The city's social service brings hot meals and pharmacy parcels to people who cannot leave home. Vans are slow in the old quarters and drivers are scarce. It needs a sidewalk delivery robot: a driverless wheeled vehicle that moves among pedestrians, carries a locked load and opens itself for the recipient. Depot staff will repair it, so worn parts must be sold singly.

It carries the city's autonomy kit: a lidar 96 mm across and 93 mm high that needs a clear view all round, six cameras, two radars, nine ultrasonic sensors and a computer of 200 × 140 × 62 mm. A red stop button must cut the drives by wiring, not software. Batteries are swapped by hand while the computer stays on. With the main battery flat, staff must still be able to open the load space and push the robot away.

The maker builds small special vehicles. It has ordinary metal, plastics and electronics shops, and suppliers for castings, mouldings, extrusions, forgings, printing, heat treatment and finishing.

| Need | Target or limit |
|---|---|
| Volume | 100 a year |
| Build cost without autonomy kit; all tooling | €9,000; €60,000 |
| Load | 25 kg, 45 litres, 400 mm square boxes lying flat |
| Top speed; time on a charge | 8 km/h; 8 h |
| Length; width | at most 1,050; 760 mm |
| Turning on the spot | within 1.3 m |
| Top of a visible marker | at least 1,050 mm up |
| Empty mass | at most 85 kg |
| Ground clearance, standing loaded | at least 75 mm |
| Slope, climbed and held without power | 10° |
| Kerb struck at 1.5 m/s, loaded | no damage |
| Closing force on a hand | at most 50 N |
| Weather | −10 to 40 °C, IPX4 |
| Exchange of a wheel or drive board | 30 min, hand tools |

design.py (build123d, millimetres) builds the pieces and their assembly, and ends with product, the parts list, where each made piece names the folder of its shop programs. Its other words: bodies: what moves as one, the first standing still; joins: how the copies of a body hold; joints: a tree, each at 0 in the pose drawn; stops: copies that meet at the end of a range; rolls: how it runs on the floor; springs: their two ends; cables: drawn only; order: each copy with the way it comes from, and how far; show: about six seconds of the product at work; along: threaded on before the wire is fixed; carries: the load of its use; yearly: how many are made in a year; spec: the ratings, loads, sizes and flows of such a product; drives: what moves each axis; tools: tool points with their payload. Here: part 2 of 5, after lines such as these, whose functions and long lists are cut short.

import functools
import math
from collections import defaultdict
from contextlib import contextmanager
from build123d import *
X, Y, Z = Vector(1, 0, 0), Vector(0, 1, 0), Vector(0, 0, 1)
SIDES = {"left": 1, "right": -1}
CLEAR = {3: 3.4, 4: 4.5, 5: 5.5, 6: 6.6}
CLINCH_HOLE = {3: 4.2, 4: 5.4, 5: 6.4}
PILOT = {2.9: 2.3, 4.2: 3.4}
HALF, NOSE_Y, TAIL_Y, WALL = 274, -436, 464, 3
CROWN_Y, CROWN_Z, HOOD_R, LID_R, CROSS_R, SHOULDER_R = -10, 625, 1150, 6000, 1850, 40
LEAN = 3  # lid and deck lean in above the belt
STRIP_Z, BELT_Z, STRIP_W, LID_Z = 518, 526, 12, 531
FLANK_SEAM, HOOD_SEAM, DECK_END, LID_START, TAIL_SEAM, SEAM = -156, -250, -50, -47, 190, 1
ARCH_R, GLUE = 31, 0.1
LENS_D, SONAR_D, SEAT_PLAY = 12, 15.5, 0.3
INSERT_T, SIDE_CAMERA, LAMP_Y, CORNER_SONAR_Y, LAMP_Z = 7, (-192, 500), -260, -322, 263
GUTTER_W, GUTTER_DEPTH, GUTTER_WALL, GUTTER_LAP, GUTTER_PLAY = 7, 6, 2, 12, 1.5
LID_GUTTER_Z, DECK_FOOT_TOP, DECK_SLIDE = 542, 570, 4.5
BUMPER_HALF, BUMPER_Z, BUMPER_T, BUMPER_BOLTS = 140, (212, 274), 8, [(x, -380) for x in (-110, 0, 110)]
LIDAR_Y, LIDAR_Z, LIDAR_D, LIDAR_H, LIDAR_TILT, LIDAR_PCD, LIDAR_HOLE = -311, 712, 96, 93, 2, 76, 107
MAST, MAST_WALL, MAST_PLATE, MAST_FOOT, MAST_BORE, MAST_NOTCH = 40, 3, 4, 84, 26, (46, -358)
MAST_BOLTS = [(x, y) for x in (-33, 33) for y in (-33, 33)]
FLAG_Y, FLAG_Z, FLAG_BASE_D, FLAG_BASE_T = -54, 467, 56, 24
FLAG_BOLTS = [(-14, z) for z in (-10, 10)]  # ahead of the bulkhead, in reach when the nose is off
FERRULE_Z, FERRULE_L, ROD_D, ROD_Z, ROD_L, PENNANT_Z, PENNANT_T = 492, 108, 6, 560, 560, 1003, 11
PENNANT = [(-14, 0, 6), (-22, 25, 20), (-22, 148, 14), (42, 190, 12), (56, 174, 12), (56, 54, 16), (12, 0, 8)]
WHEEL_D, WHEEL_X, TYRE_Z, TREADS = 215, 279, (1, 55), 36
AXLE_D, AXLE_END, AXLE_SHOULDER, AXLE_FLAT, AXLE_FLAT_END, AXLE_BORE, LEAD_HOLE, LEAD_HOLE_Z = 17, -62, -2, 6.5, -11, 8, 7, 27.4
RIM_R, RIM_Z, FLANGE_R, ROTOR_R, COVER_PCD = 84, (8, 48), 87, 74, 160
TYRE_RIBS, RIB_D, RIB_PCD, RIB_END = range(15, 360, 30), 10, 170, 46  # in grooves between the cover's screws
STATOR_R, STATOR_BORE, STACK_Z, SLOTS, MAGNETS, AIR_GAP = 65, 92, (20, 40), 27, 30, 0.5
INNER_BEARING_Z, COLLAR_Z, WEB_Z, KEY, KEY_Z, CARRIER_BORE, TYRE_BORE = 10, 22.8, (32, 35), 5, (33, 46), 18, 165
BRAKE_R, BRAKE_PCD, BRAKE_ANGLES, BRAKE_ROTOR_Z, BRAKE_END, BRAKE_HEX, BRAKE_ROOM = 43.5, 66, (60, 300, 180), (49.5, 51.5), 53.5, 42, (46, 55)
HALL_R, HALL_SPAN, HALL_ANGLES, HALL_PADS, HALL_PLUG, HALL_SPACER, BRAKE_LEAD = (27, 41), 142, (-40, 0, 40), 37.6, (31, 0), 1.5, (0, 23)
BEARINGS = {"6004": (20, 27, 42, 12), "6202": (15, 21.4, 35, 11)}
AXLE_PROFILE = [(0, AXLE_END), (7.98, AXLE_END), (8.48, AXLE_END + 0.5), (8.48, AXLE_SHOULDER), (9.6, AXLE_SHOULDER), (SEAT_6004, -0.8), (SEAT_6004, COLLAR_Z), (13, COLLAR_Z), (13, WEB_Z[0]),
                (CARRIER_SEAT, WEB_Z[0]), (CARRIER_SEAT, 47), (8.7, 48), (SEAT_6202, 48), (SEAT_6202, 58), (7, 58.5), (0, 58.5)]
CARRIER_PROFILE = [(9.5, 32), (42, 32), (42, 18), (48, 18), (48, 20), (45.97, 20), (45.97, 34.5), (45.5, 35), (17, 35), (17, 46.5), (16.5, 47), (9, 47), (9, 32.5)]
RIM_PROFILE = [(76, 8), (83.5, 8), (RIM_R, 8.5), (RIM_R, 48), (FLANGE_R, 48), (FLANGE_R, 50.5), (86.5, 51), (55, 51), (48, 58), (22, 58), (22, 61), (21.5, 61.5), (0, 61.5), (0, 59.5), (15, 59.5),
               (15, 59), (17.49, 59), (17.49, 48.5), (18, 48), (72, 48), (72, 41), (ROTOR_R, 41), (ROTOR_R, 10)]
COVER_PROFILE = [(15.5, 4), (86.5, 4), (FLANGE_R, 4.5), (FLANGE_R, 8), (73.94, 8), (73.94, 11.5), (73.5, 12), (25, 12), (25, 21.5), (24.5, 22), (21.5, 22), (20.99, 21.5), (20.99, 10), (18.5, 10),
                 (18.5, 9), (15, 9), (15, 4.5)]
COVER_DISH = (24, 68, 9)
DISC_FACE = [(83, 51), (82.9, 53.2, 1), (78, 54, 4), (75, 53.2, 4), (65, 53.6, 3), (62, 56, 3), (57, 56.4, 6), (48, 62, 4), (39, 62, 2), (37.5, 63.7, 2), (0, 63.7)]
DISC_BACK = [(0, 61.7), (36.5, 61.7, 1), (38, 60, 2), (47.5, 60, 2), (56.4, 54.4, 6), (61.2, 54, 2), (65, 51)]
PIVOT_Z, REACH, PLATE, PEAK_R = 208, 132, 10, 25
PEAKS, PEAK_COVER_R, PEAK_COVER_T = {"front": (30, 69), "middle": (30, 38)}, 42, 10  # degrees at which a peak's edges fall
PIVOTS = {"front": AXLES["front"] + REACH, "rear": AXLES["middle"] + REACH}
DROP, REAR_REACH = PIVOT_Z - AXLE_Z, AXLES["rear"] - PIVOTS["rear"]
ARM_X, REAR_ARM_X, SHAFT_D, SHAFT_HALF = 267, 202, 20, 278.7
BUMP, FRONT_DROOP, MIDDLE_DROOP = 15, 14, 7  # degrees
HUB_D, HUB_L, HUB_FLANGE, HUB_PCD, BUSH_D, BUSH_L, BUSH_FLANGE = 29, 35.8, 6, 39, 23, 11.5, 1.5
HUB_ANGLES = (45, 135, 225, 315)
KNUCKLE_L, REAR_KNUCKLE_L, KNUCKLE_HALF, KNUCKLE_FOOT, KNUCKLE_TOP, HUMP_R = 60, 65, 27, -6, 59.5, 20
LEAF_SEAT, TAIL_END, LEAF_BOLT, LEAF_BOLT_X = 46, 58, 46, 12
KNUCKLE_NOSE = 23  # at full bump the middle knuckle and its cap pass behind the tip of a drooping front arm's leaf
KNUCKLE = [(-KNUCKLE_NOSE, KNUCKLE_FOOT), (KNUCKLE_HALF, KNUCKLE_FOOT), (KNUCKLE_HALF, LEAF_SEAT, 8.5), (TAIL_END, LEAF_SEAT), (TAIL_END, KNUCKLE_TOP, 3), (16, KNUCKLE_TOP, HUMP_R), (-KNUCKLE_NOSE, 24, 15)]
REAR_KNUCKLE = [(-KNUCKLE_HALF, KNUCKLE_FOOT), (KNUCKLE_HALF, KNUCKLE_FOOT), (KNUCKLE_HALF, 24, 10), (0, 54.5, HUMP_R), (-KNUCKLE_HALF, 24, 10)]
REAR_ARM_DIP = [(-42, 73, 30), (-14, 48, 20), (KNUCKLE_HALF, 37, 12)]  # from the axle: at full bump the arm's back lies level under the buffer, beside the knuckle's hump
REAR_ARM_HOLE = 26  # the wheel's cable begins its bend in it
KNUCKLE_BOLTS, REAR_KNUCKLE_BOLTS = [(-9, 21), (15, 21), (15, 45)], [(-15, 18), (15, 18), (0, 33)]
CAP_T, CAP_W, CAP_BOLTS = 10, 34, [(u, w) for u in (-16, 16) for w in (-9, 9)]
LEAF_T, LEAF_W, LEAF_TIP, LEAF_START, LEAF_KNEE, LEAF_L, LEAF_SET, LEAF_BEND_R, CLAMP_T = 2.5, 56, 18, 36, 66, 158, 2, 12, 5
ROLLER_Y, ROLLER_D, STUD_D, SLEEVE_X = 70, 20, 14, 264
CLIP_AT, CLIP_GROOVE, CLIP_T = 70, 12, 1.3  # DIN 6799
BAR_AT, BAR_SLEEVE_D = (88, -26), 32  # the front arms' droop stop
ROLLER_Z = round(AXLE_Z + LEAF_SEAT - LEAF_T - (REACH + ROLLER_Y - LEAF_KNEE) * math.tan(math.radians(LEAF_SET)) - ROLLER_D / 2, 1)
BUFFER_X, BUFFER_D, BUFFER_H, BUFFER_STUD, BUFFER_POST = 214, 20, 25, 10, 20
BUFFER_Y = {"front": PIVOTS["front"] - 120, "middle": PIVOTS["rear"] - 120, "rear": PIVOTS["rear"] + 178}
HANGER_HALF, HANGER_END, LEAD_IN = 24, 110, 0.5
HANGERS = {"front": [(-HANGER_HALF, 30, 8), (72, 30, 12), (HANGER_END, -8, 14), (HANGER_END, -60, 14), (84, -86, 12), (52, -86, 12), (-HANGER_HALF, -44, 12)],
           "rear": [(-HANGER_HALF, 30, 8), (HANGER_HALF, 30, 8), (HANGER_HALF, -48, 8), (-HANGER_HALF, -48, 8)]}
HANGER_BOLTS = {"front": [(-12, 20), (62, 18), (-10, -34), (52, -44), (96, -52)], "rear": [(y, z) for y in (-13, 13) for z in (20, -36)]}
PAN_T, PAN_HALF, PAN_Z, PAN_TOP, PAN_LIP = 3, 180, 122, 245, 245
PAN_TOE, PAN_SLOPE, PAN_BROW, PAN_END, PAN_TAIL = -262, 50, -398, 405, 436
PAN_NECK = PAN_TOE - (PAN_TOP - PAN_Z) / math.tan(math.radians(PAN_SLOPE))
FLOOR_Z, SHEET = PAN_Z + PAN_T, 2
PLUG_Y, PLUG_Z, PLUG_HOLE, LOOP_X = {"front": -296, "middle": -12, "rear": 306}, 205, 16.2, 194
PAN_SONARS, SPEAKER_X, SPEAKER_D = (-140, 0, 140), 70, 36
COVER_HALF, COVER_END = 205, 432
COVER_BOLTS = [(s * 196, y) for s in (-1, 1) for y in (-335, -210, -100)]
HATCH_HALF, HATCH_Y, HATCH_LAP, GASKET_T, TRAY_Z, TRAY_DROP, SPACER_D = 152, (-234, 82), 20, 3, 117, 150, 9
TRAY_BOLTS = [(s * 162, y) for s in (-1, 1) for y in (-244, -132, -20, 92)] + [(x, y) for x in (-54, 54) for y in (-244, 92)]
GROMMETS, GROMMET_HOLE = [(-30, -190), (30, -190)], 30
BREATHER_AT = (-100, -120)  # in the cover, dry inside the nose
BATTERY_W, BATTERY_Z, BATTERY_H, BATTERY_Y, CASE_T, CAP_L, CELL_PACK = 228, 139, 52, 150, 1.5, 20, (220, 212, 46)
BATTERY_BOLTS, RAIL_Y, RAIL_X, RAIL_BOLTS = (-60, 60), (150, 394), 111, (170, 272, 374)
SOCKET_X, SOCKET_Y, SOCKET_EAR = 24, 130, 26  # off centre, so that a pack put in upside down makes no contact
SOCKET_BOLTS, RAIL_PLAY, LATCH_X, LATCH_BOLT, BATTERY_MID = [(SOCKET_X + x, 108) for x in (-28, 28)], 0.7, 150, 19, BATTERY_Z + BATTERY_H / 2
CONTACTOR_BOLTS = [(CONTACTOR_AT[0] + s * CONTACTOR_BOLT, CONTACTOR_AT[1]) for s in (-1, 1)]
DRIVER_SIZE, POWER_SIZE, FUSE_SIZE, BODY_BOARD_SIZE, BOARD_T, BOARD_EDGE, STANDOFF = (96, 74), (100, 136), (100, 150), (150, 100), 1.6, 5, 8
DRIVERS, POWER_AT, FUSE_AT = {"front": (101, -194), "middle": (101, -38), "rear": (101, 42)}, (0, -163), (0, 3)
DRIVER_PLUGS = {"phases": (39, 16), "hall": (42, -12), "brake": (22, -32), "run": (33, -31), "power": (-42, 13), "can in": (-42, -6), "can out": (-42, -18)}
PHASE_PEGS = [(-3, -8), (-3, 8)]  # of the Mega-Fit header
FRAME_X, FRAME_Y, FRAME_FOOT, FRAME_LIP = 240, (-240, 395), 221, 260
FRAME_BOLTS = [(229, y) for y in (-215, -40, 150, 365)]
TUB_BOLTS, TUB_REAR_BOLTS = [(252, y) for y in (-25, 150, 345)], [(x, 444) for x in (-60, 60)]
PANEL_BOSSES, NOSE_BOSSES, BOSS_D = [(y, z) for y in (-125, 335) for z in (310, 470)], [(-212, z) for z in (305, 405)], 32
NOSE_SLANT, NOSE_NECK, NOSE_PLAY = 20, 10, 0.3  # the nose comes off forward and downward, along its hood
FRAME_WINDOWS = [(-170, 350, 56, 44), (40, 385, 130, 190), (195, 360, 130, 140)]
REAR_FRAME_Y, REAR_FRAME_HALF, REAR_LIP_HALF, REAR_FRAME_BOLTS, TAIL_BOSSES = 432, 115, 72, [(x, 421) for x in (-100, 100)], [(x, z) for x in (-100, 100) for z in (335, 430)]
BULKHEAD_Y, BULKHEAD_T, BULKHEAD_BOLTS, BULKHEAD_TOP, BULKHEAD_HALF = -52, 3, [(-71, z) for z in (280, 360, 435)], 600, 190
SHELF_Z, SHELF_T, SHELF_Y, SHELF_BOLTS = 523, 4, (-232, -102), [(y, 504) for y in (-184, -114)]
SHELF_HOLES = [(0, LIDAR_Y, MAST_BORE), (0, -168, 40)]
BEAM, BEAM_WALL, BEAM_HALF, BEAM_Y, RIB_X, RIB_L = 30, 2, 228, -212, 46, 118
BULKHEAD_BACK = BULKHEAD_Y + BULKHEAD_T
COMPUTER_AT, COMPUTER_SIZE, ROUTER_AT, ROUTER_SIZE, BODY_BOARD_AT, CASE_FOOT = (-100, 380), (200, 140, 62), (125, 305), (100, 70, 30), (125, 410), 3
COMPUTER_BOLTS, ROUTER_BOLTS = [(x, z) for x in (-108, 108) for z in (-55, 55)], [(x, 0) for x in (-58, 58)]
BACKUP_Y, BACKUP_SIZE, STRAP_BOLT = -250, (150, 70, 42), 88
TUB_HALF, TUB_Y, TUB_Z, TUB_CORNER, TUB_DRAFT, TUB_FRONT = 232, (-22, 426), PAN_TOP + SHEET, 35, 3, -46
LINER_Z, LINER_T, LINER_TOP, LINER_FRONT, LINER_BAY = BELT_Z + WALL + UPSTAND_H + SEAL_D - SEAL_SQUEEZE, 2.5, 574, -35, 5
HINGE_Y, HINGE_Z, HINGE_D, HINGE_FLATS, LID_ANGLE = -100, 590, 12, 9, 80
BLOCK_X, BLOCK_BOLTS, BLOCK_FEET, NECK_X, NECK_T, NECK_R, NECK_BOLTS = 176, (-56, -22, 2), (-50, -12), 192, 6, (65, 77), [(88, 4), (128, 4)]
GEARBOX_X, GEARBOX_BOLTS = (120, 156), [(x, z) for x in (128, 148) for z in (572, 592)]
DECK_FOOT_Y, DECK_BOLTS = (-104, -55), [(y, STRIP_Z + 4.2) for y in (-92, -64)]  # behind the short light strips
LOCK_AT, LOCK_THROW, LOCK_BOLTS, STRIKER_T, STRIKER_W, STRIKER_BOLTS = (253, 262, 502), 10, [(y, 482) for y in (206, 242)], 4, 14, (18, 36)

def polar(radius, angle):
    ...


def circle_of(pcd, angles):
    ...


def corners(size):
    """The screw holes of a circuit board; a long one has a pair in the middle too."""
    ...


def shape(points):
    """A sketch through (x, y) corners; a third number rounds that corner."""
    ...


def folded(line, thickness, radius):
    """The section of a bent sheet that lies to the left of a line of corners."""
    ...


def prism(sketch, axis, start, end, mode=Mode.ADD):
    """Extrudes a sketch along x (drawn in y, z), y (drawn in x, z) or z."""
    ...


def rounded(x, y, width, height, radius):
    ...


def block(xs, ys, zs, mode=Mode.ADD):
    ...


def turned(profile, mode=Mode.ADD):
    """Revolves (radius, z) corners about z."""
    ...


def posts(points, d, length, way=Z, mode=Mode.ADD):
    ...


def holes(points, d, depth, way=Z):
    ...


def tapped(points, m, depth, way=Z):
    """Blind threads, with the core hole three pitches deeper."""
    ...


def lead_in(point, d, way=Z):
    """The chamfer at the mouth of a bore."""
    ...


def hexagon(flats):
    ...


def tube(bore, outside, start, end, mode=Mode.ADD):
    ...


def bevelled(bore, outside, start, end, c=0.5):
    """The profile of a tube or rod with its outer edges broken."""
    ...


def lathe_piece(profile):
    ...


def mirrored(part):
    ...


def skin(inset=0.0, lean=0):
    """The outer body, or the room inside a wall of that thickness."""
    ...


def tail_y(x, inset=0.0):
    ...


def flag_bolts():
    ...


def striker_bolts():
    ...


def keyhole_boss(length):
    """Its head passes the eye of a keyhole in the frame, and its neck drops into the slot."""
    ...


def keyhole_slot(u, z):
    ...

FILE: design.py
def make_bumper():
    """Bonded into the chin and screwed under the pan's brow, whose edge takes a bump."""
    (low, high), under, back = BUMPER_Z, PAN_TOP - PAN_T, BUMPER_BOLTS[0][1] + 12
    web = [(NOSE_Y, under - BUMPER_T), (back, under - BUMPER_T), (back, under), (PAN_BROW - GLUE, under), (PAN_BROW - GLUE, under + BUMPER_T), (NOSE_Y, under + BUMPER_T)]
    rib = [(NOSE_Y, low), (PAN_BROW - 12, low), (PAN_BROW + 8, under - 1), (PAN_BROW - 2, under - 1), (PAN_BROW - 2, under + BUMPER_T), (NOSE_Y + 14, high), (NOSE_Y, high)]
    with BuildPart() as bumper:
        block((-BUMPER_HALF, BUMPER_HALF), (NOSE_Y, back), BUMPER_Z)
        add(skin(INSERT_T), mode=Mode.SUBTRACT)
        prism(shape(web), "x", -BUMPER_HALF, BUMPER_HALF)
        for x in (-90, -30, 30, 90):
            prism(shape(rib), "x", x - 2, x + 2)
        add(skin(WALL + GLUE), mode=Mode.INTERSECT)
        holes([(*p, under) for p in BUMPER_BOLTS], CLEAR[5], BUMPER_T, -Z)
    return bumper.part


def gutter(seam, lean, start, dam, low, lap_low, wider=0, lower=0):
    """The left half of a trough under a seam in the roof. It is bonded to the cover ahead of the seam, and drains down the flank, outside the frame."""
    front, back, floor = seam - GUTTER_W / 2, seam + GUTTER_W / 2 + wider, WALL + GUTTER_DEPTH
    with BuildPart() as lap:
        block((start, 300), (front - GUTTER_WALL - GUTTER_LAP, front), (lap_low, CROWN_Z))
        add(skin(WALL + GLUE + GUTTER_WALL, lean), mode=Mode.SUBTRACT)
        block((start, 300), (front - GUTTER_WALL, front), (low, CROWN_Z))
        add(skin(WALL + GLUE, lean), mode=Mode.INTERSECT)
    with BuildPart() as water:
        block((start + dam, 300), (front, back), (low, CROWN_Z))
        add(skin(floor, LEAN), mode=Mode.SUBTRACT)
    with BuildPart() as trough:
        block((start, 300), (front, back + GUTTER_WALL), (low, CROWN_Z))
        add(skin(WALL + GUTTER_PLAY + lower, LEAN), mode=Mode.INTERSECT)
        add(water.part, mode=Mode.SUBTRACT)
        add(lap.part)
        add(skin(floor + GUTTER_WALL, LEAN), mode=Mode.SUBTRACT)
    return trough.part


@functools.cache
def make_left_hood_gutter():
    return gutter(HOOD_SEAM + SEAM / 2, 0, MAST_NOTCH[0], GUTTER_WALL, BELT_Z + 2, BELT_Z + 2)


def make_right_hood_gutter():
    return mirrored(make_left_hood_gutter())


@functools.cache
def make_left_lid_gutter():  # it also takes what drips off the lid's edge
    return gutter((DECK_END + LID_START) / 2, LEAN, GLUE, 0, LID_GUTTER_Z, DECK_FOOT_TOP + 1, wider=2.5, lower=1.5)


def make_right_lid_gutter():
    return mirrored(make_left_lid_gutter())


def make_tail_boss():
    x, z = TAIL_BOSSES[-1]
    with BuildPart() as piece:
        keyhole_boss(tail_y(x, WALL) - REAR_FRAME_Y)
        add(Plane((x, REAR_FRAME_Y, z), x_dir=X, z_dir=Y).location.inverse() * skin(WALL + GLUE), mode=Mode.INTERSECT)
    return piece.part


@functools.cache
def make_left_deck_foot():
    x = FRAME_X
    with BuildPart() as foot:
        prism(shape([(x, STRIP_Z - 3), (x + 4, STRIP_Z - 3), (x + 4, BELT_Z + 4, 2), (HALF, BELT_Z + 4), (HALF, DECK_FOOT_TOP), (HALF - 11, DECK_FOOT_TOP), (HALF - 11, BELT_Z + 14, 4), (x, BELT_Z + 11, 3)]), "y", *DECK_FOOT_Y)
        add(skin(WALL + GLUE, LEAN), mode=Mode.INTERSECT)
        holes([(x, *p) for p in DECK_BOLTS], 4.8, 4, X)
    return foot.part


def make_right_deck_foot():
    return mirrored(make_left_deck_foot())


@functools.cache
def make_left_lid_bracket():
    x = NECK_X + NECK_T
    with BuildPart() as bracket:
        block((x, x + 20), (HINGE_Y + 74, HINGE_Y + 146), (HINGE_Z - 6, CROWN_Z))
        block((x, x + 36), (HINGE_Y + 66, HINGE_Y + 190), (HINGE_Z + 13, CROWN_Z))
        add(skin(WALL + GLUE, LEAN), mode=Mode.INTERSECT)
        holes([(x, HINGE_Y + y, HINGE_Z + z) for y, z in NECK_BOLTS], PILOT[4.2], 17, X)
    return bracket.part


def make_right_lid_bracket():
    return mirrored(make_left_lid_bracket())


def make_striker_block():
    x, y, _ = LOCK_AT
    with BuildPart() as piece:
        block((x - 9, HALF), (y - 6, y + 56), (LINER_Z + LINER_T + GLUE, LINER_Z + 26))
        add(skin(WALL + GLUE, LEAN), mode=Mode.INTERSECT)
        holes([(*p, LINER_Z) for p in striker_bolts()], PILOT[4.2], 18)
    return piece.part


# ---------------------------------------------------------------- Flag

FLAG_BASE_PROFILE = [(0, 0), (FLAG_BASE_D / 2, 0), (FLAG_BASE_D / 2, FLAG_BASE_T - 5), (FLAG_BASE_D / 2 - 3, FLAG_BASE_T - 2), (20, FLAG_BASE_T - 2), (19, FLAG_BASE_T), (0, FLAG_BASE_T)]
FERRULE_PROFILE = [(0, -12), (3.1, -12), (4, -11.1), (4, -2.5), (3.1, -2.5), (3.1, 0), (7.5, 0), (7.5, 55), (4.5, FERRULE_L), (ROD_D / 2 + 0.05, FERRULE_L), (ROD_D / 2 + 0.05, ROD_Z - FERRULE_Z), (0, ROD_Z - FERRULE_Z)]
FLAG_SOCKET = FLAG_BASE_T / 2 - 1


def make_flag_base():
    with BuildPart() as base:
        turned(FLAG_BASE_PROFILE)
        tapped([(-y, z, 0) for y, z in FLAG_BOLTS], 5, 13)
        holes([(0, FLAG_BASE_D / 2, FLAG_SOCKET)], 15.5, FLAG_BASE_D / 2 - FERRULE_Z + FLAG_Z, -Y)
        tapped([(0, FERRULE_Z - FLAG_Z, FLAG_SOCKET)], 8, 14, -Y)
    return base.part


def make_ferrule():
    return lathe_piece(FERRULE_PROFILE)


def make_flag_spacer():
    with BuildPart() as spacer:
        prism(rounded(0, 0, 52, 40, 12), "z", 0, HALF - WALL - FRAME_X)
        holes([(*p, 0) for p in FLAG_BOLTS], 5.8, 40)
        prism(rounded(7, 0, 26, 28, 7), "z", 0, 40, Mode.SUBTRACT)
    return spacer.part


def make_pennant():
    with BuildPart() as pennant:
        prism(shape(PENNANT), "x", -PENNANT_T / 2, PENNANT_T / 2)
        fillet([e for f in pennant.faces().filter_by(Axis.X) for e in f.edges()], 4)
        holes([(0, 0, 0)], ROD_D + 0.4, ROD_Z + ROD_L - PENNANT_Z)
    return pennant.part


# ---------------------------------------------------------------- Motor wheel

def keyseat(length, width):
    with BuildSketch() as slot:
        SlotOverall(length, width)
    return slot.sketch


def make_axle():
    with BuildPart() as axle:
        turned(AXLE_PROFILE)
        holes([(0, 0, AXLE_END)], AXLE_BORE, WEB_Z[0] - AXLE_END)
        holes([(0, 0, LEAD_HOLE_Z)], LEAD_HOLE, 14, X)
        block((AXLE_FLAT, 9), (-9, 9), (AXLE_END, AXLE_FLAT_END), Mode.SUBTRACT)
        extrude(Plane((CARRIER_BORE / 2 - 3, 0, sum(KEY_Z) / 2), x_dir=Z, z_dir=X) * keyseat(KEY_Z[1] - KEY_Z[0], KEY), 4, mode=Mode.SUBTRACT)
    return axle.part


def make_stator_carrier():
    with BuildPart() as carrier:
        turned(CARRIER_PROFILE)
        block((0, CARRIER_BORE / 2 + 2.3), (-KEY / 2, KEY / 2), (WEB_Z[0], RIM_Z[1]), Mode.SUBTRACT)  # DIN 6885
        holes([(*p, WEB_Z[0]) for p in circle_of(BRAKE_PCD, BRAKE_ANGLES)], CLEAR[3], 3)
        holes([(*BRAKE_LEAD, WEB_Z[0])], 6, 3)
    return carrier.part


def cover_bolts():
    return circle_of(COVER_PCD, range(30, 360, 60))


def make_rim():
    """The boss of its bearing is a hexagon that drives the brake's rotor; grooves across its seat drive the tyre."""
    (radius, floor), face = BRAKE_ROOM, RIM_Z[1]
    with BuildPart() as rim:
        turned(RIM_PROFILE)
        with BuildSketch(Plane.XY.offset(face)):
            Circle(radius)
            add(hexagon(BRAKE_HEX), mode=Mode.SUBTRACT)
        extrude(amount=floor - face, mode=Mode.SUBTRACT)
        chamfer([e for e in rim.edges().filter_by(GeomType.LINE) if abs(e.center().Z - face) < 0.01 and e.center().X ** 2 + e.center().Y ** 2 < radius ** 2], LEAD_IN)
        tapped([(*p, RIM_Z[0]) for p in cover_bolts()], 4, 10)
        holes([(*p, RIM_Z[0]) for p in circle_of(RIB_PCD, TYRE_RIBS)], RIB_D, RIB_END - RIM_Z[0])
    return rim.part


def make_motor_cover():
    inner, outer, floor = COVER_DISH
    with BuildPart() as cover:
        turned(COVER_PROFILE)
        tube(2 * inner, 2 * outer, 0, floor, Mode.SUBTRACT)
        holes([(*p, 0) for p in cover_bolts()], CLEAR[4], 9)
    return cover.part


def make_tyre():
    """Stretched onto the rim, whose grooves its ribs fill: they carry 35 N m with 0.25 MPa, wet or dry. A worn one is levered off over the outer flange."""
    (z0, z1), middle, crown = TYRE_Z, sum(TYRE_Z) / 2, WHEEL_D / 2
    with BuildPart() as tyre:
        with BuildSketch(Plane.XZ) as section:
            with BuildLine():
                Polyline((crown - 4.5, z0), (FLANGE_R + 3, z0), (FLANGE_R + 0.3, RIM_Z[0]), (TYRE_BORE / 2, RIM_Z[0]), (TYRE_BORE / 2, RIM_Z[1]), (FLANGE_R + 0.3, RIM_Z[1]), (FLANGE_R + 3, z1), (crown - 4.5, z1))
                ThreePointArc((crown - 4.5, z1), (crown, middle), (crown - 4.5, z0))
            make_face()
            fillet(section.vertices().group_by(Axis.X)[-1], 12)
        revolve(axis=Axis.Z)
        posts([(*p, RIM_Z[0]) for p in circle_of(RIB_PCD - 2 * RIM_R + TYRE_BORE, TYRE_RIBS)], RIB_D, RIB_END - RIM_Z[0])
        for start, stagger in ((z0 - 1, 0), (middle + 7, 180 / TREADS)):
            with BuildSketch(Plane.XY.offset(start)):
                with PolarLocations(crown + 1.5, TREADS, stagger):
                    Rectangle(10, 3)
            extrude(amount=middle - z0 - 6, mode=Mode.SUBTRACT)
    return tyre.part


def make_wheel_disc():
    """Bonded on, so that no screw hole leads into the motor."""
    return lathe_piece(DISC_FACE + DISC_BACK)


def make_hall_board():
    inner, outer = HALL_R
    with BuildPart() as board:
        with BuildSketch():
            with BuildLine():
                a, b = CenterArc((0, 0), inner, -HALL_SPAN / 2, HALL_SPAN), CenterArc((0, 0), outer, -HALL_SPAN / 2, HALL_SPAN)
                Line(a @ 0, b @ 0)
                Line(a @ 1, b @ 1)
            make_face()
        extrude(amount=BOARD_T, dir=Z)
        holes([(*p, 0) for p in circle_of(BRAKE_PCD, BRAKE_ANGLES[:2])], 3.2, BOARD_T)
    return board.part


def make_stator_core():
    with BuildPart() as core:
        with BuildSketch(Plane.XY.offset(STACK_Z[0])):
            Circle(STATOR_R)
            Circle(STATOR_R - 2.5, mode=Mode.SUBTRACT)
            with PolarLocations(STATOR_R - 1, SLOTS, 180 / SLOTS):
                Rectangle(5, 2.4, mode=Mode.SUBTRACT)
            with PolarLocations(STATOR_R - 8, SLOTS):
                Rectangle(13, 6.4)
            Circle(STATOR_R - 13.5)
            Circle(STATOR_BORE / 2, mode=Mode.SUBTRACT)
        extrude(amount=STACK_Z[1] - STACK_Z[0])
        for angle in HALL_ANGLES:
            with Locations(Rot(0, 0, angle) * Pos(STATOR_R - 0.6, 0, STACK_Z[0] + 1.5)):
                Box(2, 4.2, 3, mode=Mode.SUBTRACT)
    return core.part


def make_winding():
    middle, stack = sum(STACK_Z) / 2, STACK_Z[1] - STACK_Z[0]
    with BuildPart() as coil:
        prism(rounded(0, middle, 11.4, stack + 11, 5), "x", STATOR_R - 13, STATOR_R - 3.5)
        block((0, STATOR_R), (-3.3, 3.3), (STACK_Z[0] - 0.1, STACK_Z[1] + 0.1), Mode.SUBTRACT)
    with BuildPart() as winding:
        tube(2 * STATOR_R - 31, 2 * STATOR_R - 23, STACK_Z[0] - 6, STACK_Z[0] - 3)
        with PolarLocations(0, SLOTS):
            add(coil.part)
    return winding.part


def make_magnet_ring():
    with BuildPart() as rotor:
        tube(2 * (STATOR_R + AIR_GAP + 3), 2 * ROTOR_R - 0.06, STACK_Z[0] - 2, STACK_Z[1] + 1)
        with BuildSketch(Plane.XY.offset(STACK_Z[0] - 1)):
            with PolarLocations(STATOR_R + AIR_GAP + 1.6, MAGNETS):
                Rectangle(3.2, 12.4)
        extrude(amount=STACK_Z[1] - STACK_Z[0] + 2)
    return rotor.part


def make_hall_sensor():
    with BuildPart() as sensor:
        block((STATOR_R - 1.6, STATOR_R - 0.1), (-2, 2), (STACK_Z[0], STACK_Z[0] + 3))
        block((STATOR_R - 1.2, STATOR_R - 0.8), (-1.5, 1.5), (STACK_Z[0] - 4, STACK_Z[0]))
    return sensor.part


def make_brake():
    """Magnet, armature and pressure plate are one sleeved stack whose air gap its maker sets; the armature's stroke is not drawn."""
    low, high = BRAKE_ROTOR_Z
    with BuildPart() as brake:
        tube(36, 2 * BRAKE_R, WEB_Z[1], RIM_Z[1] - 1.5)
        tube(54, 2 * BRAKE_R, RIM_Z[1] - 1.5, low - GLUE)
        posts([(*p, low - GLUE) for p in circle_of(2 * BRAKE_R - 7, BRAKE_ANGLES)], 6, high - low + 2 * GLUE)
        tube(54, 2 * BRAKE_R, high + GLUE, BRAKE_END)
        holes([(*p, WEB_Z[1]) for p in circle_of(BRAKE_PCD, BRAKE_ANGLES)], 3, 9)
    return brake.part


def make_brake_lining():
    """The brake's rotor, lined on both faces. It floats on the rim's hexagon."""
    with BuildPart() as rotor:
        tube(0, 2 * BRAKE_R - 15, *BRAKE_ROTOR_Z)
        prism(hexagon(BRAKE_HEX + 0.2), "z", *BRAKE_ROTOR_Z, Mode.SUBTRACT)
    return rotor.part


def ring(bore, outside, length):
    with BuildPart() as piece:
        tube(bore, outside, 0, length)
    return piece.part


def make_bearing_ring(size, outer):
    """The row of balls is drawn as a plain bead in the outer ring."""
    bore, track, outside, width = BEARINGS[size]
    with BuildPart() as piece:
        tube(*((track + 0.1, outside) if outer else (bore, track)), 0, width)
        with Locations((0, 0, width / 2)):
            Torus(track / 2, 1 if outer else 1.05, mode=Mode.ADD if outer else Mode.SUBTRACT)
    return piece.part


def make_key(width, length):
    with BuildPart() as key:
        prism(keyseat(length, width + 0.02), "z", 0, width)  # its P9 seat is drawn to size and the key over
    return key.part


def make_o_ring():
    with BuildPart() as seal:
        Torus(ROTOR_R + 0.65, 0.75)
    return seal.part


# ---------------------------------------------------------------- Suspension

def peak(front, back):
    """The corner whose rounding lies about the pivot, between edges that fall at these angles."""
    return (*polar(PEAK_R / math.cos(math.radians(front + back) / 2), 90 + (front - back) / 2), PEAK_R)


def stud_at(leaves):
    """The roller's centre from the pivot."""
    return ROLLER_Y, ROLLER_Z - (leaves - 1) * LEAF_T - PIVOT_Z


def stop_face(centre, sleeve, turn, length=15):
    """Outer and inner end of the edge that meets a sleeve of that diameter when the arm has turned so far."""
    y, z = centre
    radius = math.hypot(y, z)
    angle = math.degrees(math.atan2(z, y)) + turn + math.copysign(math.degrees(math.asin(sleeve / 2 / radius)), turn)
    return (*polar(radius + 8, angle), 3), (*polar(radius - length, angle), length / 5)


def arm_taps(rear):
    """Threads M5 for the hub, and the knuckle's screws."""
    axle = (REAR_REACH if rear else -REACH, -DROP)
    return circle_of(HUB_PCD, HUB_ANGLES), [(axle[0] + u, axle[1] + v) for u, v in (REAR_KNUCKLE_BOLTS if rear else KNUCKLE_BOLTS)]


def leading_arm(back):
    hub, knuckle = arm_taps(False)
    with BuildPart() as arm:
        prism(shape(back + [(-16, -62, 30), (-72, -76, 30), (-REACH + 14, -DROP - 22, 16), (-REACH - 24, -DROP - 22, 14), (-REACH - 24, -DROP + 26, 15), (-REACH + 10, -DROP + 60, 30)]), "z", 0, PLATE)
        holes([(0, 0, 0)], HUB_D + 0.2, PLATE)
        holes([(-REACH, -DROP, 0)], AXLE_D + 1, PLATE)
        holes([(*p, 0) for p in hub], 5, PLATE)
        holes([(*p, 0) for p in knuckle], 6, PLATE)
    return arm.part


def make_front_arm():
    tip, root = stop_face(BAR_AT, BAR_SLEEVE_D, -FRONT_DROOP, 40)
    return leading_arm([peak(*PEAKS["front"]), root, tip, (tip[0] - 16, tip[1] - 19, 8)])


def make_middle_arm():
    (tip, root), (upper_tip, upper_root) = (stop_face(stud_at(2), ROLLER_D, turn) for turn in (-MIDDLE_DROOP, BUMP))
    return leading_arm([peak(*PEAKS["middle"]), (upper_tip[0] + 4, upper_tip[1] + 7, 3), upper_tip, upper_root, root, tip, (tip[0] - 18, tip[1] - 8, 6)])


def peak_cover(axle):
    """A plain cover over the pivot's end screw, with the outline of the arm's peak; +y halves that peak, and either side takes it."""
    fall = sum(PEAKS[axle]) / 2
    top = peak(fall, fall)
    run, drop = polar(2 * PEAK_COVER_R, fall)
    with BuildSketch() as outline:
        add(shape([top, (run, top[1] - drop), (0, -4 * PEAK_COVER_R), (-run, top[1] - drop)]))
        Circle(PEAK_COVER_R, mode=Mode.INTERSECT)
        fillet([v for v in outline.vertices() if math.hypot(v.X, v.Y) > PEAK_COVER_R - 0.1 and v.Y > 1 - PEAK_COVER_R and abs(v.X) < PEAK_COVER_R - 0.01], 10)
    with BuildPart() as cover:
        prism(outline.sketch, "z", GLUE, PEAK_COVER_T)
        chamfer(cover.faces().sort_by(Axis.Z)[-1].edges(), 4)
        holes([(0, 0, 0)], 33, PEAK_COVER_T - 1.5)
        holes([(0, 0, 0)], HUB_PCD + 6, 1)  # clear of the tips of the hub's screws
    return cover.part


def make_front_peak_cover():
    return peak_cover("front")


def make_middle_peak_cover():
    return peak_cover("middle")


def make_rear_arm():
    hub, knuckle = arm_taps(True)
    y, z = stud_at(2)
    dip = [(REAR_REACH + u, v - DROP, radius) for u, v, radius in REAR_ARM_DIP]
    with BuildPart() as arm:
        prism(shape([peak(100, 24), *dip, (REAR_REACH + 27, -DROP - 22, 14), (REAR_REACH - 20, -DROP - 22, 14), (REAR_REACH - 44, z - 16, 20), (y - 12, z - 16, 16), (-18, -42, 20)]), "z", 0, PLATE)
        holes([(0, 0, 0)], HUB_D + 0.2, PLATE)
        holes([(REAR_REACH, -DROP, 0)], REAR_ARM_HOLE, PLATE)
        holes([(y, z, 0)], STUD_D, PLATE)
        holes([(*p, 0) for p in hub], 5, PLATE)
        holes([(*p, 0) for p in knuckle], CLEAR[6], PLATE)
    return arm.part


def knuckle(outline, length):
    """The block that grips an axle; z = 0 is its middle."""
    prism(shape(outline), "z", -length / 2, length / 2)
    holes([(0, 0, -length / 2)], AXLE_D, length)
    for s in (-1, 1):
        lead_in((0, 0, s * length / 2), AXLE_D, -s * Z)
    tapped([(u, KNUCKLE_FOOT, w) for u, w in CAP_BOLTS], 5, 13, Y)


def make_knuckle():
    with BuildPart() as piece:
        knuckle(KNUCKLE, KNUCKLE_L)
        holes([(*p, -KNUCKLE_L / 2) for p in KNUCKLE_BOLTS], CLEAR[6], KNUCKLE_L)
        holes([(LEAF_BOLT, LEAF_SEAT, s * LEAF_BOLT_X) for s in (-1, 1)], 6, KNUCKLE_TOP - LEAF_SEAT, Y)
    return piece.part


def make_rear_knuckle():
    with BuildPart() as piece:
        knuckle(REAR_KNUCKLE, REAR_KNUCKLE_L)
        tapped([(*p, -REAR_KNUCKLE_L / 2) for p in REAR_KNUCKLE_BOLTS], 6, 13)
    return piece.part


def make_axle_cap():
    with BuildPart() as cap:
        prism(rounded(0, 0, 2 * KNUCKLE_NOSE, CAP_W, 5), "z", 0, CAP_T)
        holes([(*p, 0) for p in CAP_BOLTS], 6, CAP_T)
    return cap.part


def make_leaf_spring():
    """Tapered toward the roller, so that its whole length works."""
    run, fall = polar(LEAF_L, -LEAF_SET)
    half = [(LEAF_W / 2, LEAF_START), (LEAF_W / 2, LEAF_KNEE + 4), (LEAF_TIP / 2, REACH + ROLLER_Y - 20, 60), (LEAF_TIP / 2, LEAF_KNEE + LEAF_L + 1)]
    with BuildPart() as leaf:
        prism(folded([(LEAF_START, 0), (LEAF_KNEE, 0), (LEAF_KNEE + run, fall)], LEAF_T, LEAF_BEND_R), "x", -LEAF_W / 2, LEAF_W / 2)
        prism(shape(half + [(-x, *rest) for x, *rest in half[::-1]]), "z", fall - 1, LEAF_T, Mode.INTERSECT)
        holes([(s * LEAF_BOLT_X, LEAF_BOLT, 0) for s in (-1, 1)], CLEAR[6], LEAF_T)
    return leaf.part


def make_leaf_clamp():
    with BuildPart() as clamp:
        prism(rounded(0, 0, LEAF_W, 20, 3), "z", 0, CLAMP_T)
        holes([(s * LEAF_BOLT_X, 0, 0) for s in (-1, 1)], CLEAR[6], CLAMP_T)
    return clamp.part


HUB_PROFILE = [(12, 0), (14, 0), (14.5, 0.5), (14.5, PLATE), (24.5, PLATE), (PEAK_R, PLATE + 0.5), (PEAK_R, PLATE + HUB_FLANGE - 0.5), (24.5, PLATE + HUB_FLANGE), (14.5, PLATE + HUB_FLANGE),
               (14.5, HUB_L - 0.5), (14, HUB_L), (12, HUB_L), (BUSH_D / 2, HUB_L - 0.5), (BUSH_D / 2, 0.5)]
SHAFT_PROFILE = bevelled(0, SHAFT_D - 0.04, -SHAFT_HALF, SHAFT_HALF, 1)
# A kerb met at 1.5 m/s with full load tucks a front wheel back with 4.1 kN on the stop bar: 430 MPa in it and 450 in the cross shaft, whose steel yields at 750
BAR_PROFILE = bevelled(0, SHAFT_D - 0.04, -ARM_X - PLATE, ARM_X + PLATE, 1)
STUD_PROFILE = [(0, 0.3), (6.5, 0.3), (7.02, 1), (7.02, PLATE), (10, PLATE), (10, PLATE + 2), (6.99, PLATE + 2), (6.99, ARM_X - REAR_ARM_X + PLATE - 1), (6, ARM_X - REAR_ARM_X + PLATE), (0, ARM_X - REAR_ARM_X + PLATE)]
HANGER_FACE = PAN_HALF + PLATE
FRONT_SPACER_PROFILE = bevelled(SHAFT_D + 0.1, 30, 0, ARM_X + PLATE - HUB_L - BUSH_FLANGE - 0.5 - HANGER_FACE)
REAR_SPACER_PROFILE = bevelled(SHAFT_D + 0.1, 30, 0, REAR_ARM_X - BUSH_FLANGE - 0.1 - HANGER_FACE)
POST_PROFILE = bevelled(6, BUFFER_D, 0, BUFFER_POST)
FRONT_ROLLER_PROFILE = bevelled(STUD_D + 0.1, ROLLER_D, 0, CLIP_AT - PLATE - 2.4)
BOGIE_ROLLER_PROFILE = bevelled(STUD_D + 0.1, ROLLER_D, 0, SLEEVE_X - REAR_ARM_X - PLATE - 2.4)


def make_arm_hub():
    with BuildPart() as hub:
        turned(HUB_PROFILE)
        holes([(*p, PLATE) for p in circle_of(HUB_PCD, HUB_ANGLES)], CLEAR[5], HUB_FLANGE)
    return hub.part


def make_cross_shaft():
    with BuildPart() as shaft:
        turned(SHAFT_PROFILE)
        for s in (-1, 1):
            tapped([(0, 0, s * SHAFT_HALF)], 8, 16, -s * Z)
    return shaft.part


def make_stop_bar():
    return lathe_piece(BAR_PROFILE)


def make_roller_stud():
    with BuildPart() as stud:
        turned(STUD_PROFILE)
        tube(CLIP_GROOVE, STUD_D + 1, CLIP_AT, CLIP_AT + CLIP_T + 0.1, Mode.SUBTRACT)
        tapped([(0, 0, STUD_PROFILE[0][1])], 6, 12)
    return stud.part


def make_front_spacer():
    return lathe_piece(FRONT_SPACER_PROFILE)


def make_rear_spacer():
    return lathe_piece(REAR_SPACER_PROFILE)


def make_front_roller():
    return lathe_piece(FRONT_ROLLER_PROFILE)


def make_bogie_roller():
    return lathe_piece(BOGIE_ROLLER_PROFILE)


def make_end_washer():
    return ring(8.4, 30, 2)


def shaft_seat(point, d):
    holes([(*point, 0)], d, PLATE)
    lead_in((*point, 0), d)
    lead_in((*point, PLATE), d, -Z)

def hanger(which):
    prism(shape(HANGERS[which]), "z", 0, PLATE)
    shaft_seat((0, 0), SHAFT_D)
    holes([(*p, 0) for p in HANGER_BOLTS[which]], 6, PLATE)
    holes([(-HANGER_HALF, 0, PLATE / 2)], 5, HANGER_HALF, X)


def make_front_hanger():
    with BuildPart() as piece:
        hanger("front")
        shaft_seat(stud_at(1), STUD_D)
        shaft_seat(BAR_AT, SHAFT_D)
        holes([(HANGER_END, BAR_AT[1], PLATE / 2)], 5, HANGER_END - BAR_AT[0], -X)
    return piece.part


def make_rear_hanger():
    with BuildPart() as piece:
        hanger("rear")
    return piece.part


def make_pivot_bush():
    return lathe_piece([(SHAFT_D / 2 + 0.03, -BUSH_FLANGE), (15, -BUSH_FLANGE), (15, 0), (BUSH_D / 2 + 0.02, 0), (BUSH_D / 2 + 0.02, BUSH_L - BUSH_FLANGE), (SHAFT_D / 2 + 0.03, BUSH_L - BUSH_FLANGE)])


def make_buffer():
    return lathe_piece([(0, BUFFER_STUD), (2.4, BUFFER_STUD), (3, BUFFER_STUD - 0.6), (3, 0), (BUFFER_D / 2, 0), (BUFFER_D / 2, -BUFFER_H, 1), (0, -BUFFER_H)])


def make_buffer_post():
    """Tapped M6 right through."""
    return lathe_piece(POST_PROFILE)


# ---------------------------------------------------------------- Pan and battery

PAN_FRONT = Plane((0, PAN_TOE, PAN_Z), x_dir=X, z_dir=(0, -math.sin(math.radians(PAN_SLOPE)), -math.cos(math.radians(PAN_SLOPE))))


def on_pan_front(x, up=95, depth=0):
    return PAN_FRONT.from_local_coords((x, up, -depth))


def driver_places():
    return {(side, axle): Pos(s * x, y, TRAY_Z + STANDOFF) * Rot(0, 0, 90 - 90 * s) for side, s in SIDES.items() for axle, (x, y) in DRIVERS.items()}


POWER_PLACE, FUSE_PLACE = Pos(*POWER_AT, TRAY_Z + STANDOFF), Pos(*FUSE_AT, TRAY_Z + STANDOFF)
BODY_BOARD_PLACE = Plane((BODY_BOARD_AT[0], BULKHEAD_BACK - STANDOFF, BODY_BOARD_AT[1]), x_dir=X, z_dir=-Y).location


def board_bolts(place, size):
    return [(place * Pos(*p)).position for p in corners(size)]


def tray_board_bolts():
    return [p for place in driver_places().values() for p in board_bolts(place, DRIVER_SIZE)] + board_bolts(POWER_PLACE, POWER_SIZE) + board_bolts(FUSE_PLACE, FUSE_SIZE)


def both_sides(points):
    return [(s * x, *rest) for s in (-1, 1) for x, *rest in points]


def latch_bolts(y):
    return both_sides([(LATCH_X, y, BATTERY_MID + s * LATCH_BOLT) for s in (-1, 1)])


def hatch(by=0.0):
    """The opening in the pan's floor, through which the boards come out on their tray."""
    return rounded(0, sum(HATCH_Y) / 2, 2 * (HATCH_HALF + by), HATCH_Y[1] - HATCH_Y[0] + 2 * by, 5 + by / 4)


def make_pan():
    t, knee = PAN_T, PAN_Z + 2 * PAN_T
    toe = PAN_TOE + 2 * t * math.tan(math.radians(PAN_SLOPE / 2))
    lean = 1 / math.tan(math.radians(PAN_SLOPE))
    with BuildPart() as sides:
        prism(folded([(-PAN_LIP, PAN_TOP - t), (-PAN_HALF, PAN_TOP - t), (-PAN_HALF, PAN_Z), (PAN_HALF, PAN_Z), (PAN_HALF, PAN_TOP - t), (PAN_LIP, PAN_TOP - t)], t, t), "y", PAN_BROW, PAN_END)
        neck = PAN_TOE - (PAN_TOP - 3 * t - PAN_Z) * lean
        prism(shape([(toe, PAN_Z - 1), (toe, knee + t), (PAN_TOE - 3 * t * lean, knee + t), (neck, PAN_TOP - 3 * t), (neck, PAN_TOP + 1), (PAN_END, PAN_TOP + 1), (PAN_END, knee + t),
                     (PAN_END - 2 * t, knee + t), (PAN_END - 2 * t, PAN_Z - 1)]), "x", -300, 300, Mode.INTERSECT)
        for s in (-1, 1):
            prism(shape([(s * 214, neck - 1), (s * (PAN_LIP + 1), neck - 1), (s * (PAN_LIP + 1), -296)]), "z", PAN_TOP - t - 1, PAN_TOP + 1, Mode.SUBTRACT)
    with BuildPart() as ends:
        wide, flat = PAN_HALF - t - 0.4, PAN_HALF - 2 * t
        prism(folded([(PAN_BROW, PAN_TOP - t), (PAN_NECK + t * lean, PAN_TOP - t), (PAN_TOE, PAN_Z), (PAN_END, PAN_Z), (PAN_END, PAN_TOP - t), (PAN_TAIL, PAN_TOP - t)], t, t), "x", -wide, wide)
        for s in (-1, 1):
            block((s * flat, s * PAN_HALF), (PAN_END - 20, PAN_END + 1), (PAN_Z - 1, knee + t), Mode.SUBTRACT)
            block((s * flat, s * PAN_HALF), (toe, PAN_END), (PAN_Z - 1, knee), Mode.SUBTRACT)
            slope = Plane(on_pan_front(s * PAN_HALF, 0), x_dir=X, z_dir=PAN_FRONT.z_dir)
            extrude(slope * shape([(-2 * t, -10), (2 * t, -10), (2 * t, 10), (-2 * t, 10)]), 12, both=True, mode=Mode.SUBTRACT)
    with BuildPart() as pan:
        add([sides.part, ends.part])
        for which, y in PIVOTS.items():
            holes([(-300, y, PIVOT_Z)], SHAFT_D + 1, 600, X)
            holes([(-300, y + dy, PIVOT_Z + dz) for dy, dz in HANGER_BOLTS[which]], CLEAR[6], 600, X)
        holes([(-300, PIVOTS["front"] + BAR_AT[0], PIVOT_Z + BAR_AT[1])], SHAFT_D + 1, 600, X)
        holes([(-300, PIVOTS["front"] + ROLLER_Y, ROLLER_Z)], CLEAR[6], 600, X)
        holes([(-300, y, PLUG_Z) for y in PLUG_Y.values()], PLUG_HOLE, 600, X)
        for points, d in ((FRAME_BOLTS, CLINCH_HOLE[5]), ([(BUFFER_X, y) for y in BUFFER_Y.values()], CLEAR[6])):
            holes([(*p, PAN_TOP) for p in both_sides(points)], d, t, -Z)
        holes([(*p, PAN_TOP) for p in COVER_BOLTS + REAR_FRAME_BOLTS], CLINCH_HOLE[4], t, -Z)
        holes([(*p, PAN_TOP) for p in BUMPER_BOLTS], CLEAR[5], t, -Z)
        prism(hatch(), "z", PAN_Z, FLOOR_Z, Mode.SUBTRACT)
        holes([(*p, PAN_Z) for p in SOCKET_BOLTS + CONTACTOR_BOLTS + TRAY_BOLTS], CLINCH_HOLE[4], t)
        holes([(*p, PAN_Z) for p in both_sides([(RAIL_X, y) for y in RAIL_BOLTS])], 4.6, t)
        prism(rounded(0, BATTERY_MID, BATTERY_W + 4, BATTERY_H + 7, 4), "y", PAN_END - 5, PAN_END + 1, Mode.SUBTRACT)
        holes(latch_bolts(PAN_END), CLEAR[4], t, -Y)
        holes([on_pan_front(x) for x in PAN_SONARS], SONAR_D + SEAT_PLAY, t, -PAN_FRONT.z_dir)
        holes([on_pan_front(SPEAKER_X)], SPEAKER_D + SEAT_PLAY, t, -PAN_FRONT.z_dir)
    return pan.part


def make_board_tray():
    with BuildPart() as tray:
        prism(hatch(HATCH_LAP), "z", 0, PAN_T)
        holes([(*p, 0) for p in TRAY_BOLTS], CLEAR[4], PAN_T)
        holes([(p.X, p.Y, 0) for p in tray_board_bolts()], CLINCH_HOLE[3], PAN_T)
    return tray.part


def make_tray_gasket():  # closed-cell EPDM foam, squeezed from 3 to its spacers' 2 by 1 N a mm of rim, which bows the sheets 0.06
    with BuildPart() as gasket:
        prism(hatch(HATCH_LAP), "z", 0, GASKET_T)
        prism(hatch(1), "z", 0, GASKET_T, Mode.SUBTRACT)
        holes([(*p, 0) for p in TRAY_BOLTS], SPACER_D + 0.2, GASKET_T)
    return gasket.part


def make_pan_cover():
    with BuildPart() as cover:
        prism(shape([(-COVER_HALF, COVER_END, 6), (-COVER_HALF, -352, 10), (-165, PAN_BROW + 6, 10), (165, PAN_BROW + 6, 10), (COVER_HALF, -352, 10), (COVER_HALF, COVER_END, 6)]), "z", 0, SHEET)
        holes([(*p, 0) for p in COVER_BOLTS + REAR_FRAME_BOLTS], CLEAR[4], SHEET)
        holes([(*p, 0) for p in GROMMETS], GROMMET_HOLE, SHEET)
        holes([(*BREATHER_AT, 0)], PLUG_HOLE, SHEET)
        holes([(*p, 0) for p in BUMPER_BOLTS], CLINCH_HOLE[5], SHEET)
        holes([(s * STRAP_BOLT, BACKUP_Y, 0) for s in (-1, 1)], CLINCH_HOLE[4], SHEET)
    return cover.part


def make_battery_strap():
    half, high = BACKUP_SIZE[0] / 2 + CASE_T, BACKUP_SIZE[2]
    with BuildPart() as strap:
        prism(folded([(-STRAP_BOLT - 8, 0), (-half, 0), (-half, high), (half, high), (half, 0), (STRAP_BOLT + 8, 0)], CASE_T, CASE_T), "y", -15, 15)
        holes([(s * STRAP_BOLT, 0, 0) for s in (-1, 1)], CLEAR[4], CASE_T)
    return strap.part


def make_battery_rail():
    """Either side's rail; x = 0 is the line of its screws."""
    edge, half = BATTERY_W / 2 + RAIL_PLAY - RAIL_X, (RAIL_Y[1] - RAIL_Y[0]) / 2
    low, high = BATTERY_Z - FLOOR_Z, BATTERY_Z + BATTERY_H + RAIL_PLAY - FLOOR_Z
    with BuildPart() as rail:
        prism(shape([(-8, 0), (8, 0), (8, high + 4), (-8, high + 4), (-8, high), (edge, high), (edge, low), (-8, low)]), "y", -half, half)
        for y in (-half / 2, half / 2):
            prism(rounded(y, (low + high) / 2, half - 30, BATTERY_H - 18, 8), "x", 0, 9, Mode.SUBTRACT)
        holes([(0, y - sum(RAIL_Y) / 2, 0) for y in RAIL_BOLTS], PILOT[4.2], 12)
    return rail.part


CASE_Y = (BATTERY_Y + 4, PAN_END - 2)


def case_bolts():
    return [(x, y) for x in BATTERY_BOLTS for y in (CASE_Y[0] + 8, CASE_Y[1] - 8)]


def make_battery_half():
    half, middle = BATTERY_W / 2, sum(CASE_Y) / 2
    with BuildPart() as piece:
        prism(folded([(-half, -0.1), (-half, -BATTERY_H / 2), (half, -BATTERY_H / 2), (half, -0.1)], CASE_T, CASE_T), "y", CASE_Y[0] - middle, CASE_Y[1] - middle)
        holes([(x, y - middle, -BATTERY_H / 2) for x, y in case_bolts()], CLEAR[3], CASE_T)
    return piece.part


def battery_cap(end, inward):
    """The end of the case that both halves are screwed to."""
    inner = (BATTERY_W - 2 * CASE_T - 0.2, BATTERY_H - 2 * CASE_T)
    prism(rounded(0, 0, BATTERY_W, BATTERY_H, 3), "y", *sorted((end, end - 4 * inward)))
    prism(rounded(0, 0, *inner, 2), "y", *sorted((end, end + (CAP_L - 4) * inward)))
    for x, width in ((-90, 36), (0, 100), (90, 36)):
        prism(rounded(x, 0, width, inner[1] - 7, 4), "y", *sorted((end, end + CAP_L * inward)), Mode.SUBTRACT)
    for s in (-1, 1):
        holes([(x, end + 8 * inward, s * inner[1] / 2) for x in BATTERY_BOLTS], PILOT[2.9], 10, -s * Z)


def make_battery_nose():
    with BuildPart() as cap:
        battery_cap(CASE_Y[0], 1)
        prism(rounded(SOCKET_X, 0, 36.5, 16.5, 2), "y", BATTERY_Y, CASE_Y[0], Mode.SUBTRACT)
    return cap.part


def make_battery_face():
    face = PAN_END + 8
    with BuildPart() as cap:
        battery_cap(CASE_Y[1], -1)
        prism(rounded(0, 0, BATTERY_W + 18, BATTERY_H + 15, 6), "y", PAN_END + 2, face)
        prism(shape([(-62, face), (-56, face + 30, 14), (56, face + 30, 14), (62, face)]), "z", -8, 8)
        prism(shape([(-48, face), (-45, face + 21, 8), (45, face + 21, 8), (48, face)]), "z", -8, 8, Mode.SUBTRACT)
    return cap.part


def make_battery_gasket():  # foam, squeezed from 3 to 2
    with BuildPart() as gasket:
        prism(rounded(0, 0, BATTERY_W + 18, BATTERY_H + 15, 6), "z", 0, 3)
        prism(rounded(0, 0, BATTERY_W + 2, BATTERY_H + 2, 4), "z", 0, 3, Mode.SUBTRACT)
    return gasket.part


def make_socket_bracket():
    with BuildPart() as bracket:
        prism(folded([(SOCKET_Y - 32, FLOOR_Z), (SOCKET_Y, FLOOR_Z), (SOCKET_Y, BATTERY_MID + 16)], SHEET, SHEET), "x", SOCKET_X - 38, SOCKET_X + 38)
        holes([(*p, FLOOR_Z) for p in SOCKET_BOLTS], CLEAR[4], SHEET)
        prism(rounded(SOCKET_X, BATTERY_MID, 37, 17, 2), "y", SOCKET_Y - 3, SOCKET_Y + 1, Mode.SUBTRACT)
        holes([(SOCKET_X + s * SOCKET_EAR, SOCKET_Y, BATTERY_MID) for s in (-1, 1)], CLEAR[3], SHEET, -Y)
    return bracket.part


def circuit_board(size):
    with BuildPart() as board:
        prism(rounded(0, 0, *size, 3), "z", 0, BOARD_T)
        holes([(*p, 0) for p in corners(size)], 3.2, BOARD_T)
    return board.part


def make_wheel_driver():
    with BuildPart() as board:
        add(circuit_board(DRIVER_SIZE))
        holes([(*p, 0) for p in shifted(PHASE_PEGS, DRIVER_PLUGS["phases"])], 3, BOARD_T)
    return board.part


def make_power_board():
    return circuit_board(POWER_SIZE)


def make_fuse_board():
    return circuit_board(FUSE_SIZE)


def make_body_board():
    return circuit_board(BODY_BOARD_SIZE)


# ---------------------------------------------------------------- Frame, mast and lid drive

def side_frame():
    top = BELT_Z - SHEET
    prism(folded([(FRAME_FOOT, PAN_TOP), (FRAME_X, PAN_TOP), (FRAME_X, top), (FRAME_LIP, top)], SHEET, SHEET), "y", *FRAME_Y)
    for ys in ((FRAME_Y[0], TUB_FRONT + 2), (365, FRAME_Y[1])):
        block((FRAME_X - 9, FRAME_LIP), ys, (top - 5, BELT_Z), Mode.SUBTRACT)
    prism(rounded(sum(DECK_FOOT_Y) / 2, STRIP_Z, DECK_FOOT_Y[1] - DECK_FOOT_Y[0], 28, 4), "x", FRAME_X - SHEET, FRAME_X)
    holes([(FRAME_X, *p) for p in DECK_BOLTS], CLINCH_HOLE[4], SHEET, -X)
    for window in FRAME_WINDOWS:
        prism(rounded(*window, 14), "x", FRAME_X - 3, FRAME_X + 1, Mode.SUBTRACT)
    holes([(*p, PAN_TOP) for p in FRAME_BOLTS], CLEAR[5], SHEET)
    holes([(*p, top) for p in TUB_BOLTS], CLINCH_HOLE[4], SHEET)
    for place in PANEL_BOSSES:
        prism(keyhole_slot(*place), "x", FRAME_X - SHEET, FRAME_X, Mode.SUBTRACT)
    half = NOSE_NECK / 2 + NOSE_PLAY
    slot = shape([(-40, half + 6), (-16, half), (half + 1, half, half - 0.1), (half + 1, -half, half - 0.1), (-16, -half), (-40, -half - 6)])
    for place in NOSE_BOSSES:
        prism(Pos(*place) * Rot(0, 0, NOSE_SLANT) * slot, "x", FRAME_X - SHEET, FRAME_X, Mode.SUBTRACT)
    holes([(FRAME_X, *p) for p in BULKHEAD_BOLTS + SHELF_BOLTS], CLEAR[4], SHEET, -X)


def make_left_frame():
    x, y, _ = LOCK_AT
    with BuildPart() as frame:
        side_frame()
        holes([(FRAME_X, *p) for p in LOCK_BOLTS], CLINCH_HOLE[4], SHEET, -X)
        prism(rounded(x + 5.5, y + 7, 30, 32, 3.5), "z", BELT_Z - 3, BELT_Z, Mode.SUBTRACT)
    return frame.part


def make_right_frame():
    with BuildPart() as frame:
        side_frame()
        holes([(FRAME_X, *p) for p in flag_bolts()], CLEAR[5], SHEET, -X)
    return mirrored(frame.part)


def make_rear_frame():
    top = BELT_Z - SHEET
    with BuildPart() as frame:
        prism(folded([(REAR_FRAME_Y - 20, TUB_Z), (REAR_FRAME_Y, TUB_Z), (REAR_FRAME_Y, top), (REAR_FRAME_Y + 18, top)], SHEET, SHEET), "x", -REAR_FRAME_HALF, REAR_FRAME_HALF)
        for s in (-1, 1):
            block((s * REAR_LIP_HALF, s * REAR_FRAME_HALF), (REAR_FRAME_Y - SHEET, TAIL_Y), (top - 5, BELT_Z), Mode.SUBTRACT)
        prism(rounded(0, 385, 150, 230, 14), "y", REAR_FRAME_Y - 3, REAR_FRAME_Y + 1, Mode.SUBTRACT)
        holes([(*p, TUB_Z) for p in REAR_FRAME_BOLTS], CLEAR[4], SHEET)
        holes([(*p, top) for p in TUB_REAR_BOLTS], CLINCH_HOLE[4], SHEET)
        for place in TAIL_BOSSES:
            prism(keyhole_slot(*place), "y", REAR_FRAME_Y - SHEET, REAR_FRAME_Y, Mode.SUBTRACT)
    return frame.part


def shifted(points, by):
    return [(x + by[0], z + by[1]) for x, z in points]


def block_bolts():
    return both_sides([(BLOCK_X + PLATE / 2, HINGE_Z + z) for z in BLOCK_BOLTS])


def block_feet():
    return both_sides([(BLOCK_X + PLATE / 2, HINGE_Y + y, SHELF_Z - SHELF_T) for y in BLOCK_FEET])


def case_nuts():
    return shifted(COMPUTER_BOLTS, COMPUTER_AT) + shifted(ROUTER_BOLTS, ROUTER_AT)


def make_bulkhead():
    """Computer, router and body board stand on its front, in reach when the nose is off."""
    t, x, back = BULKHEAD_T, FRAME_X - SHEET, BULKHEAD_BACK
    with BuildPart() as wall:
        prism(folded([(x, back - 32), (x, back), (-x, back), (-x, back - 32)], t, t), "z", PAN_TOP + 12, BULKHEAD_TOP)
        for s in (-1, 1):
            prism(shape([(s * BULKHEAD_HALF, BULKHEAD_TOP + 1), (s * BULKHEAD_HALF, 500, 8), (s * FRAME_X, 500), (s * FRAME_X, BULKHEAD_TOP + 1)]), "y", back - 40, back + 1, Mode.SUBTRACT)
        holes([(-FRAME_X, *p) for p in BULKHEAD_BOLTS], CLINCH_HOLE[4], 2 * FRAME_X, X)
        holes([(-FRAME_X, *p) for p in flag_bolts()], 10, 2 * t, X)
        for points, d in ((block_bolts(), CLEAR[5]), (GEARBOX_BOLTS, CLEAR[4]), (case_nuts(), CLINCH_HOLE[4]), (shifted(corners(BODY_BOARD_SIZE), BODY_BOARD_AT), CLINCH_HOLE[3])):
            holes([(x, back, z) for x, z in points], d, t, -Y)
    return wall.part


def make_shelf():
    x = FRAME_X - SHEET
    with BuildPart() as shelf:
        prism(folded([(x, SHELF_Z - 29), (x, SHELF_Z), (-x, SHELF_Z), (-x, SHELF_Z - 29)], SHELF_T, SHELF_T), "y", *SHELF_Y)
        prism(shape([(-190, SHELF_Y[0]), (-50, LIDAR_Y - 47, 12), (50, LIDAR_Y - 47, 12), (190, SHELF_Y[0])]), "z", SHELF_Z - SHELF_T, SHELF_Z)
        holes([(-FRAME_X, *p) for p in SHELF_BOLTS], CLINCH_HOLE[4], 2 * FRAME_X, X)
        holes([(x, LIDAR_Y + y, SHELF_Z) for x, y in MAST_BOLTS], CLINCH_HOLE[5], SHELF_T, -Z)
        holes(block_feet(), CLEAR[5], SHELF_T)
        for x, y, d in SHELF_HOLES:
            holes([(x, y, SHELF_Z)], d, SHELF_T, -Z)
    return shelf.part


def make_shelf_beam():
    """A closed section under the shelf."""
    with BuildPart() as beam:
        prism(rounded(0, 0, BEAM, BEAM, 3), "x", -BEAM_HALF, BEAM_HALF)
        prism(rounded(0, 0, BEAM - 2 * BEAM_WALL, BEAM - 2 * BEAM_WALL, 1), "x", -BEAM_HALF, BEAM_HALF, Mode.SUBTRACT)
    return beam.part


def make_shelf_rib():
    with BuildPart() as rib:
        prism(shape([(-5, 0), (0, -5), (0, 3 - BEAM), (-RIB_L / 2, 3 - BEAM, 30), (-RIB_L, -10, 4), (-RIB_L, 0)]), "z", 0, SHELF_T)
    return rib.part


LIDAR_PLANE = Plane((0, LIDAR_Y, LIDAR_Z), x_dir=X, z_dir=(0, -math.sin(math.radians(LIDAR_TILT)), math.cos(math.radians(LIDAR_TILT))))
MAST_Z = SHELF_Z + MAST_PLATE


def lidar_bolts():
    return circle_of(LIDAR_PCD, (0, 90, 180, 270))
